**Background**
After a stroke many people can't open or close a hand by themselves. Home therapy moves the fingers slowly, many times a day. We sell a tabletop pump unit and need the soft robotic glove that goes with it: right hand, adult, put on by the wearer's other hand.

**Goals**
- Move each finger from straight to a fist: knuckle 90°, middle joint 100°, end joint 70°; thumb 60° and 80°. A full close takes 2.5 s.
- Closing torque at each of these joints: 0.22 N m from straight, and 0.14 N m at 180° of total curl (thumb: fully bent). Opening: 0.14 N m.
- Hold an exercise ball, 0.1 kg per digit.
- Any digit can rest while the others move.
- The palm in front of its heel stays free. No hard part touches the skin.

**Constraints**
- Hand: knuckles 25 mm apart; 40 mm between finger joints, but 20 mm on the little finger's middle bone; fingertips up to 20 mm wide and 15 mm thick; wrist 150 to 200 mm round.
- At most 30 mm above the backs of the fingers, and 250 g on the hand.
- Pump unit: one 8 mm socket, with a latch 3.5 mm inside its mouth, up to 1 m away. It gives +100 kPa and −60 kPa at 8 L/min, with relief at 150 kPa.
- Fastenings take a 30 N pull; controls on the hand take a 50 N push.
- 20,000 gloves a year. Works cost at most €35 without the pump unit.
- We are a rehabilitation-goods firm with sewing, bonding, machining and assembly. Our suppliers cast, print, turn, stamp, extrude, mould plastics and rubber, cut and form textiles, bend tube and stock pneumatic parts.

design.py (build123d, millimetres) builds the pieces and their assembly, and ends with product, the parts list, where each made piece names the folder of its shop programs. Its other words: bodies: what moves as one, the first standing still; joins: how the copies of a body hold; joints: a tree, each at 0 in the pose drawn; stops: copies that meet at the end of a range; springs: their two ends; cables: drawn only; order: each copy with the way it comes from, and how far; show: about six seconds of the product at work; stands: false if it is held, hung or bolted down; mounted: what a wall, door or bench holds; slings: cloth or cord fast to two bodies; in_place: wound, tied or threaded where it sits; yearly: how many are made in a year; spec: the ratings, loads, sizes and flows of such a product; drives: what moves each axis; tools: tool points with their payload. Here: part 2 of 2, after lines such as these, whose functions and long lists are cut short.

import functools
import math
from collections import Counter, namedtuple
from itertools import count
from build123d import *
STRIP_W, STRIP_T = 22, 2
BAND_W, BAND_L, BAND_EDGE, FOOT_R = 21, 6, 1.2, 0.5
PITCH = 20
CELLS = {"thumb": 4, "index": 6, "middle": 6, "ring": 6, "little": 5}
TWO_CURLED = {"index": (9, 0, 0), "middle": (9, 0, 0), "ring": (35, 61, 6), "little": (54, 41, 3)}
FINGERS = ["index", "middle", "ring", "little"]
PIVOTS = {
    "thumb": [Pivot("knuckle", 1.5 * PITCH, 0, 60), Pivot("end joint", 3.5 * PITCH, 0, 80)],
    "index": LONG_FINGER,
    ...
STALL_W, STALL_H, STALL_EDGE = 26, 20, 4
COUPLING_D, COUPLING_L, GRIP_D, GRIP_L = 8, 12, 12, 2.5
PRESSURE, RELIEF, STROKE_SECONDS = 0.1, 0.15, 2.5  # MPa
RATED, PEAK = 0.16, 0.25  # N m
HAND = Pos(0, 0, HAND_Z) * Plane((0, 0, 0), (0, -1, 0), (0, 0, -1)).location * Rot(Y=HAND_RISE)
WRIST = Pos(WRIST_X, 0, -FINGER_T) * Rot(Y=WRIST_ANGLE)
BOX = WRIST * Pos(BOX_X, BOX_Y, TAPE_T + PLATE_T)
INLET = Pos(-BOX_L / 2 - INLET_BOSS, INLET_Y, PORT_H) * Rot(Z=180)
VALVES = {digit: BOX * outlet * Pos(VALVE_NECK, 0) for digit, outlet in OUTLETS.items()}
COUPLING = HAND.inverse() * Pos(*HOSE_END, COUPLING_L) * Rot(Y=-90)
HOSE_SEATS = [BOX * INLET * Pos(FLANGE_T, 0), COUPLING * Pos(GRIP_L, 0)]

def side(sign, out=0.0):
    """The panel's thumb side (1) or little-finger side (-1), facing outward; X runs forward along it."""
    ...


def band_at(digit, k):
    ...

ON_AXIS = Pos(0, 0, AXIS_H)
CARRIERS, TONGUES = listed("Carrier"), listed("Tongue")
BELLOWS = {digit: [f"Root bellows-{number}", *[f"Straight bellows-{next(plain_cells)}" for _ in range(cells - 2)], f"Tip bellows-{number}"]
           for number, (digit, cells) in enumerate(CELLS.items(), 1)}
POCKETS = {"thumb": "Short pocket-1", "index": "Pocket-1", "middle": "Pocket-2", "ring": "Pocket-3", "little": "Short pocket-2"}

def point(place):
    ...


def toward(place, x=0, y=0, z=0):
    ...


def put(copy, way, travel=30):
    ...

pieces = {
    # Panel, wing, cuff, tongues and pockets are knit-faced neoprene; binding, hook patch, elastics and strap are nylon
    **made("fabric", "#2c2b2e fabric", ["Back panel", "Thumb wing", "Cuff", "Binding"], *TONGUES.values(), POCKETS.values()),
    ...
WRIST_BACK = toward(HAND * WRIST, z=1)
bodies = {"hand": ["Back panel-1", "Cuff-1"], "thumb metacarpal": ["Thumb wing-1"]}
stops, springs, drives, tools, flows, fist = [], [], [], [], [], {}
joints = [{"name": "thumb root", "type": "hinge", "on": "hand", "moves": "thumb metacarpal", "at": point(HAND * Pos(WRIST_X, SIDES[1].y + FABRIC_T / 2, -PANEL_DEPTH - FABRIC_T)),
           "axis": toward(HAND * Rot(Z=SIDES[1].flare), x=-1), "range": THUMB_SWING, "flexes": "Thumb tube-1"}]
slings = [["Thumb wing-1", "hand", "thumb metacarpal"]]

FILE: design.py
joins = [
    ["Cuff-1", "Back panel-1", "sew"], ["Binding-1", "Cuff-1", "sew"], ["Thumb wing-1", "Back panel-1", "sew"],
    ["Hook patch-1", "Cuff-1", "sew"],  # to the cuff only: it hooks into the pile of the panel
    ["Strap-1", "Cuff-1", "sew"],  # on the little-finger side only, so that the rest can be drawn tight
    ["Buckle tab-1", "Back panel-1", "sew"], ["Buckle tab-1", "Buckle-1", "sew"],  # the tab is sewn shut round the anchor bar
    ["Elastic-1", "Back panel-1", "sew"], ["Distributor base-1", "Elastic-1", "sew"],
    ["Distributor-1", "Distributor base-1", "weld"],  # ultrasonic, with the horn on the base
    ["Hose barb-1", "Distributor-1", "glue"],  # solvent cement, as for the valves
    ["Relief valve-1", "Distributor-1", "glue"],
    ["Hose-1", "Hose barb-1", "press"], ["Hose-1", "Hose plug-1", "press"],
    ["Hose boot-1", "Hose-1", "press"], ["Hose boot-2", "Hose-1", "press"],
]
sewing, threading, valve_fitting, piping = [], [], [], []

for number, (digit, cells) in enumerate(CELLS.items(), 1):
    strip, tongue, folded = CARRIERS[digit], TONGUES[digit], BELLOWS[digit]
    nipple, cock, plug, branch = f"Inlet nipple-{number}", f"Valve body-{number}", f"Valve plug-{number}", f"{digit.title()} tube-1"
    root, tip, valve = band_at(digit, 0), band_at(digit, cells), HAND * VALVES[digit]
    bones = ["hand" if digit in FINGERS else "thumb metacarpal"] + [f"{digit} phalanx {k}" for k in range(1, len(strip))]
    for k, bone in enumerate(bones):
        bodies.setdefault(bone, []).extend([strip[k], tongue[k]])
        joins.append([strip[k], tongue[k], "sew"])
    for cell, copy in enumerate(folded):
        k = sum(pivot.x <= (cell + 0.5) * PITCH for pivot in PIVOTS[digit])
        bodies[bones[k]].append(copy)
        joins.append([copy, strip[k], "snap" if cell == cells - 1 else "press"])
    for k, pivot in enumerate(PIVOTS[digit], 1):
        name, cell = f"{digit} {pivot.name}", int(pivot.x // PITCH)
        # There is no pin: the strip bends all along the digit, and the folds fan out over it. At straight the bands' shoulders meet
        joints.append({"name": name, "type": "hinge", "on": bones[k - 1], "moves": bones[k], "at": point(root * Pos(pivot.x, 0, STRIP_T / 2)), "axis": toward(root, y=1),
                       "range": [pivot.back, pivot.travel], "flexes": strip[k]})
        stops.append({"joint": name, "at": pivot.back, "between": [strip[k - 1], strip[k]]})
        # A digit has one chamber, so its joints move together and can't be set one by one
        drives.append({"joint": name, "by": [folded[cell - 1], strip[k]], "rated": RATED, "peak": PEAK, "speed": pivot.travel / STROKE_SECONDS})
        springs.append({"copy": folded[cell], "from": [bones[k - 1], point(band_at(digit, cell) * ON_AXIS)], "to": [bones[k], point(band_at(digit, cell + 1) * ON_AXIS)]})
        fist[name] = round((0.75 if digit in FINGERS else 0.5) * pivot.travel)
    bodies[bones[0]].append(nipple)
    bodies[bones[-2]].append(POCKETS[digit])
    slings.append([POCKETS[digit], *bones[-2:]])
    bodies[f"{digit} valve plug"] = [plug]
    joints.append({"name": f"{digit} valve", "type": "hinge", "on": "hand", "moves": f"{digit} valve plug", "at": point(valve), "axis": toward(valve, z=1),
                   "range": [0, 90], "holds_by": [plug, cock]})
    stops += [{"joint": f"{digit} valve", "at": end, "between": [plug, cock]} for end in (0, 90)]
    # The tacks in front of the first band go through strip, tongue and panel; the pocket has one seam, round its edge.
    joins += [[tongue[0], bodies[bones[0]][0], "sew"], [POCKETS[digit], tongue[-1], "sew"], [POCKETS[digit], tongue[-2], "sew"],
              [folded[0], nipple, "weld"], [cock, "Distributor-1", "glue"], [branch, nipple, "press"], [branch, cock, "press"]]
    tools.append({"on": strip[-1], "at": point(tip * Pos(BAND_L, 0, -STALL_H / 2)), "payload_kg": 0.1})
    flows.append({"of": "air", "bar": 10 * PRESSURE, "in": point(HAND * COUPLING * Pos(1 - COUPLING_L, 0)), "out": point(tip * ON_AXIS),
                  "open": {f"{digit} valve": 0}, "shut": {f"{digit} valve": 90}, "bore": 1})
    # Tongue and carrier are each laid on whole
    sewing += [put(copy, toward(root, z=1), 10) for copy in tongue + strip] + [put(POCKETS[digit], toward(root, z=-1), 20)]
    if digit in FINGERS:
        loop = f"Finger loop-{number - 1}"
        bodies[bones[1]].append(loop)
        joins.append([loop, tongue[1], "sew"])
        sewing.append(put(loop, toward(root, x=-0.2, z=-1), 20))
    # The whole bellows is drawn in tip first, while a spreader holds the bands open; its nipple is welded in and leak-tested before, not after
    threading += [{"put": [copy], "in_place": "threaded"} for copy in reversed(folded)] + [put(nipple, toward(root, x=-1), 8)]
    valve_fitting.append({"put": [cock, plug], "from": toward(valve, x=1), "travel": 30})
    piping.append({"put": [branch], "in_place": "threaded"})  # bowed, and pushed on both barbs

two_curled = {f"{digit} {pivot.name}": angle for digit, angles in TWO_CURLED.items() for pivot, angle in zip(PIVOTS[digit], angles)}

product = {
    "name": "Pneumatic hand rehabilitation glove",
    "yearly": 20000,
    "pieces": pieces,
    "bodies": bodies,
    "joins": joins,
    "joints": joints,
    "stops": stops,
    "slings": slings,
    "springs": springs,
    "drives": drives,
    "tools": tools,
    # The glove has no electrics. Its one supply is air at +100 and -60 kPa and 8 L/min, from the pump unit, a cabinet of its own
    # with the battery, the board, the relief valve, the stop key and the solenoid valves that vent without power.
    # The way: hose plug, hose, distributor, and for each digit its hand valve, branch tube, inlet nipple and bellows.
    "cables": [],
    "order": [
        {"put": ["Back panel-1"]},
        put("Thumb wing-1", toward(HAND, y=1)),
        *sewing,
        {"group": "cuff", "steps": [{"put": ["Cuff-1"]}, put("Binding-1", toward(HAND * WRIST, z=-1), 60), put("Hook patch-1", toward(HAND * side(1).location, x=-1), 50)]},
        put("@cuff", toward(HAND * WRIST, x=-1), 100),
        *threading,
        {"group": "distributor", "steps": [{"put": ["Distributor-1"]}, put("Distributor base-1", toward(HAND * WRIST, z=-1)),
                                           put("Elastic-1", toward(HAND * WRIST, z=-1)), put("Hose barb-1", toward(HAND * BOX * INLET, x=1)),
                                           put("Relief valve-1", WRIST_BACK), *valve_fitting]},
        put("@distributor", WRIST_BACK),
        *piping,
        {"group": "buckle", "steps": [{"put": ["Buckle-1"]}, {"put": ["Buckle tab-1"], "in_place": "threaded"}]},
        put("@buckle", WRIST_BACK),
        {"put": ["Strap-1"], "in_place": "threaded"},
        {"group": "hose", "steps": [{"put": ["Hose-1"]}, *[put(f"Hose boot-{k}", toward(HAND * seat, x=-1), 15) for k, seat in enumerate(HOSE_SEATS, 1)]]},
        put("@hose", toward(HAND * BOX * INLET, x=1), 15),
        {"group": "plug", "steps": [{"put": ["Hose plug-1"]}, put("O-ring-1", [0, 0, -1], 10)]},
        put("@plug", [0, 0, -1], 15),
    ],
    "show": [{"move": pose, "seconds": STROKE_SECONDS} for pose in (two_curled, fist, dict.fromkeys(fist, 0))],
    "stands": False,
    "mounted": ["Back panel-1"],  # it is worn on the hand, not fixed to a wall
    "spec": {
        "grams": 205,
        "flows": flows,
        "loads": [{"in": "Distributor-1", "bar": 10 * RELIEF}, {"on": "Valve body-3", "newtons": 50, "way": toward(HAND * WRIST, z=-1)},
                  {"joint": "middle valve", "newton_metres": 0.25}],
    },
}
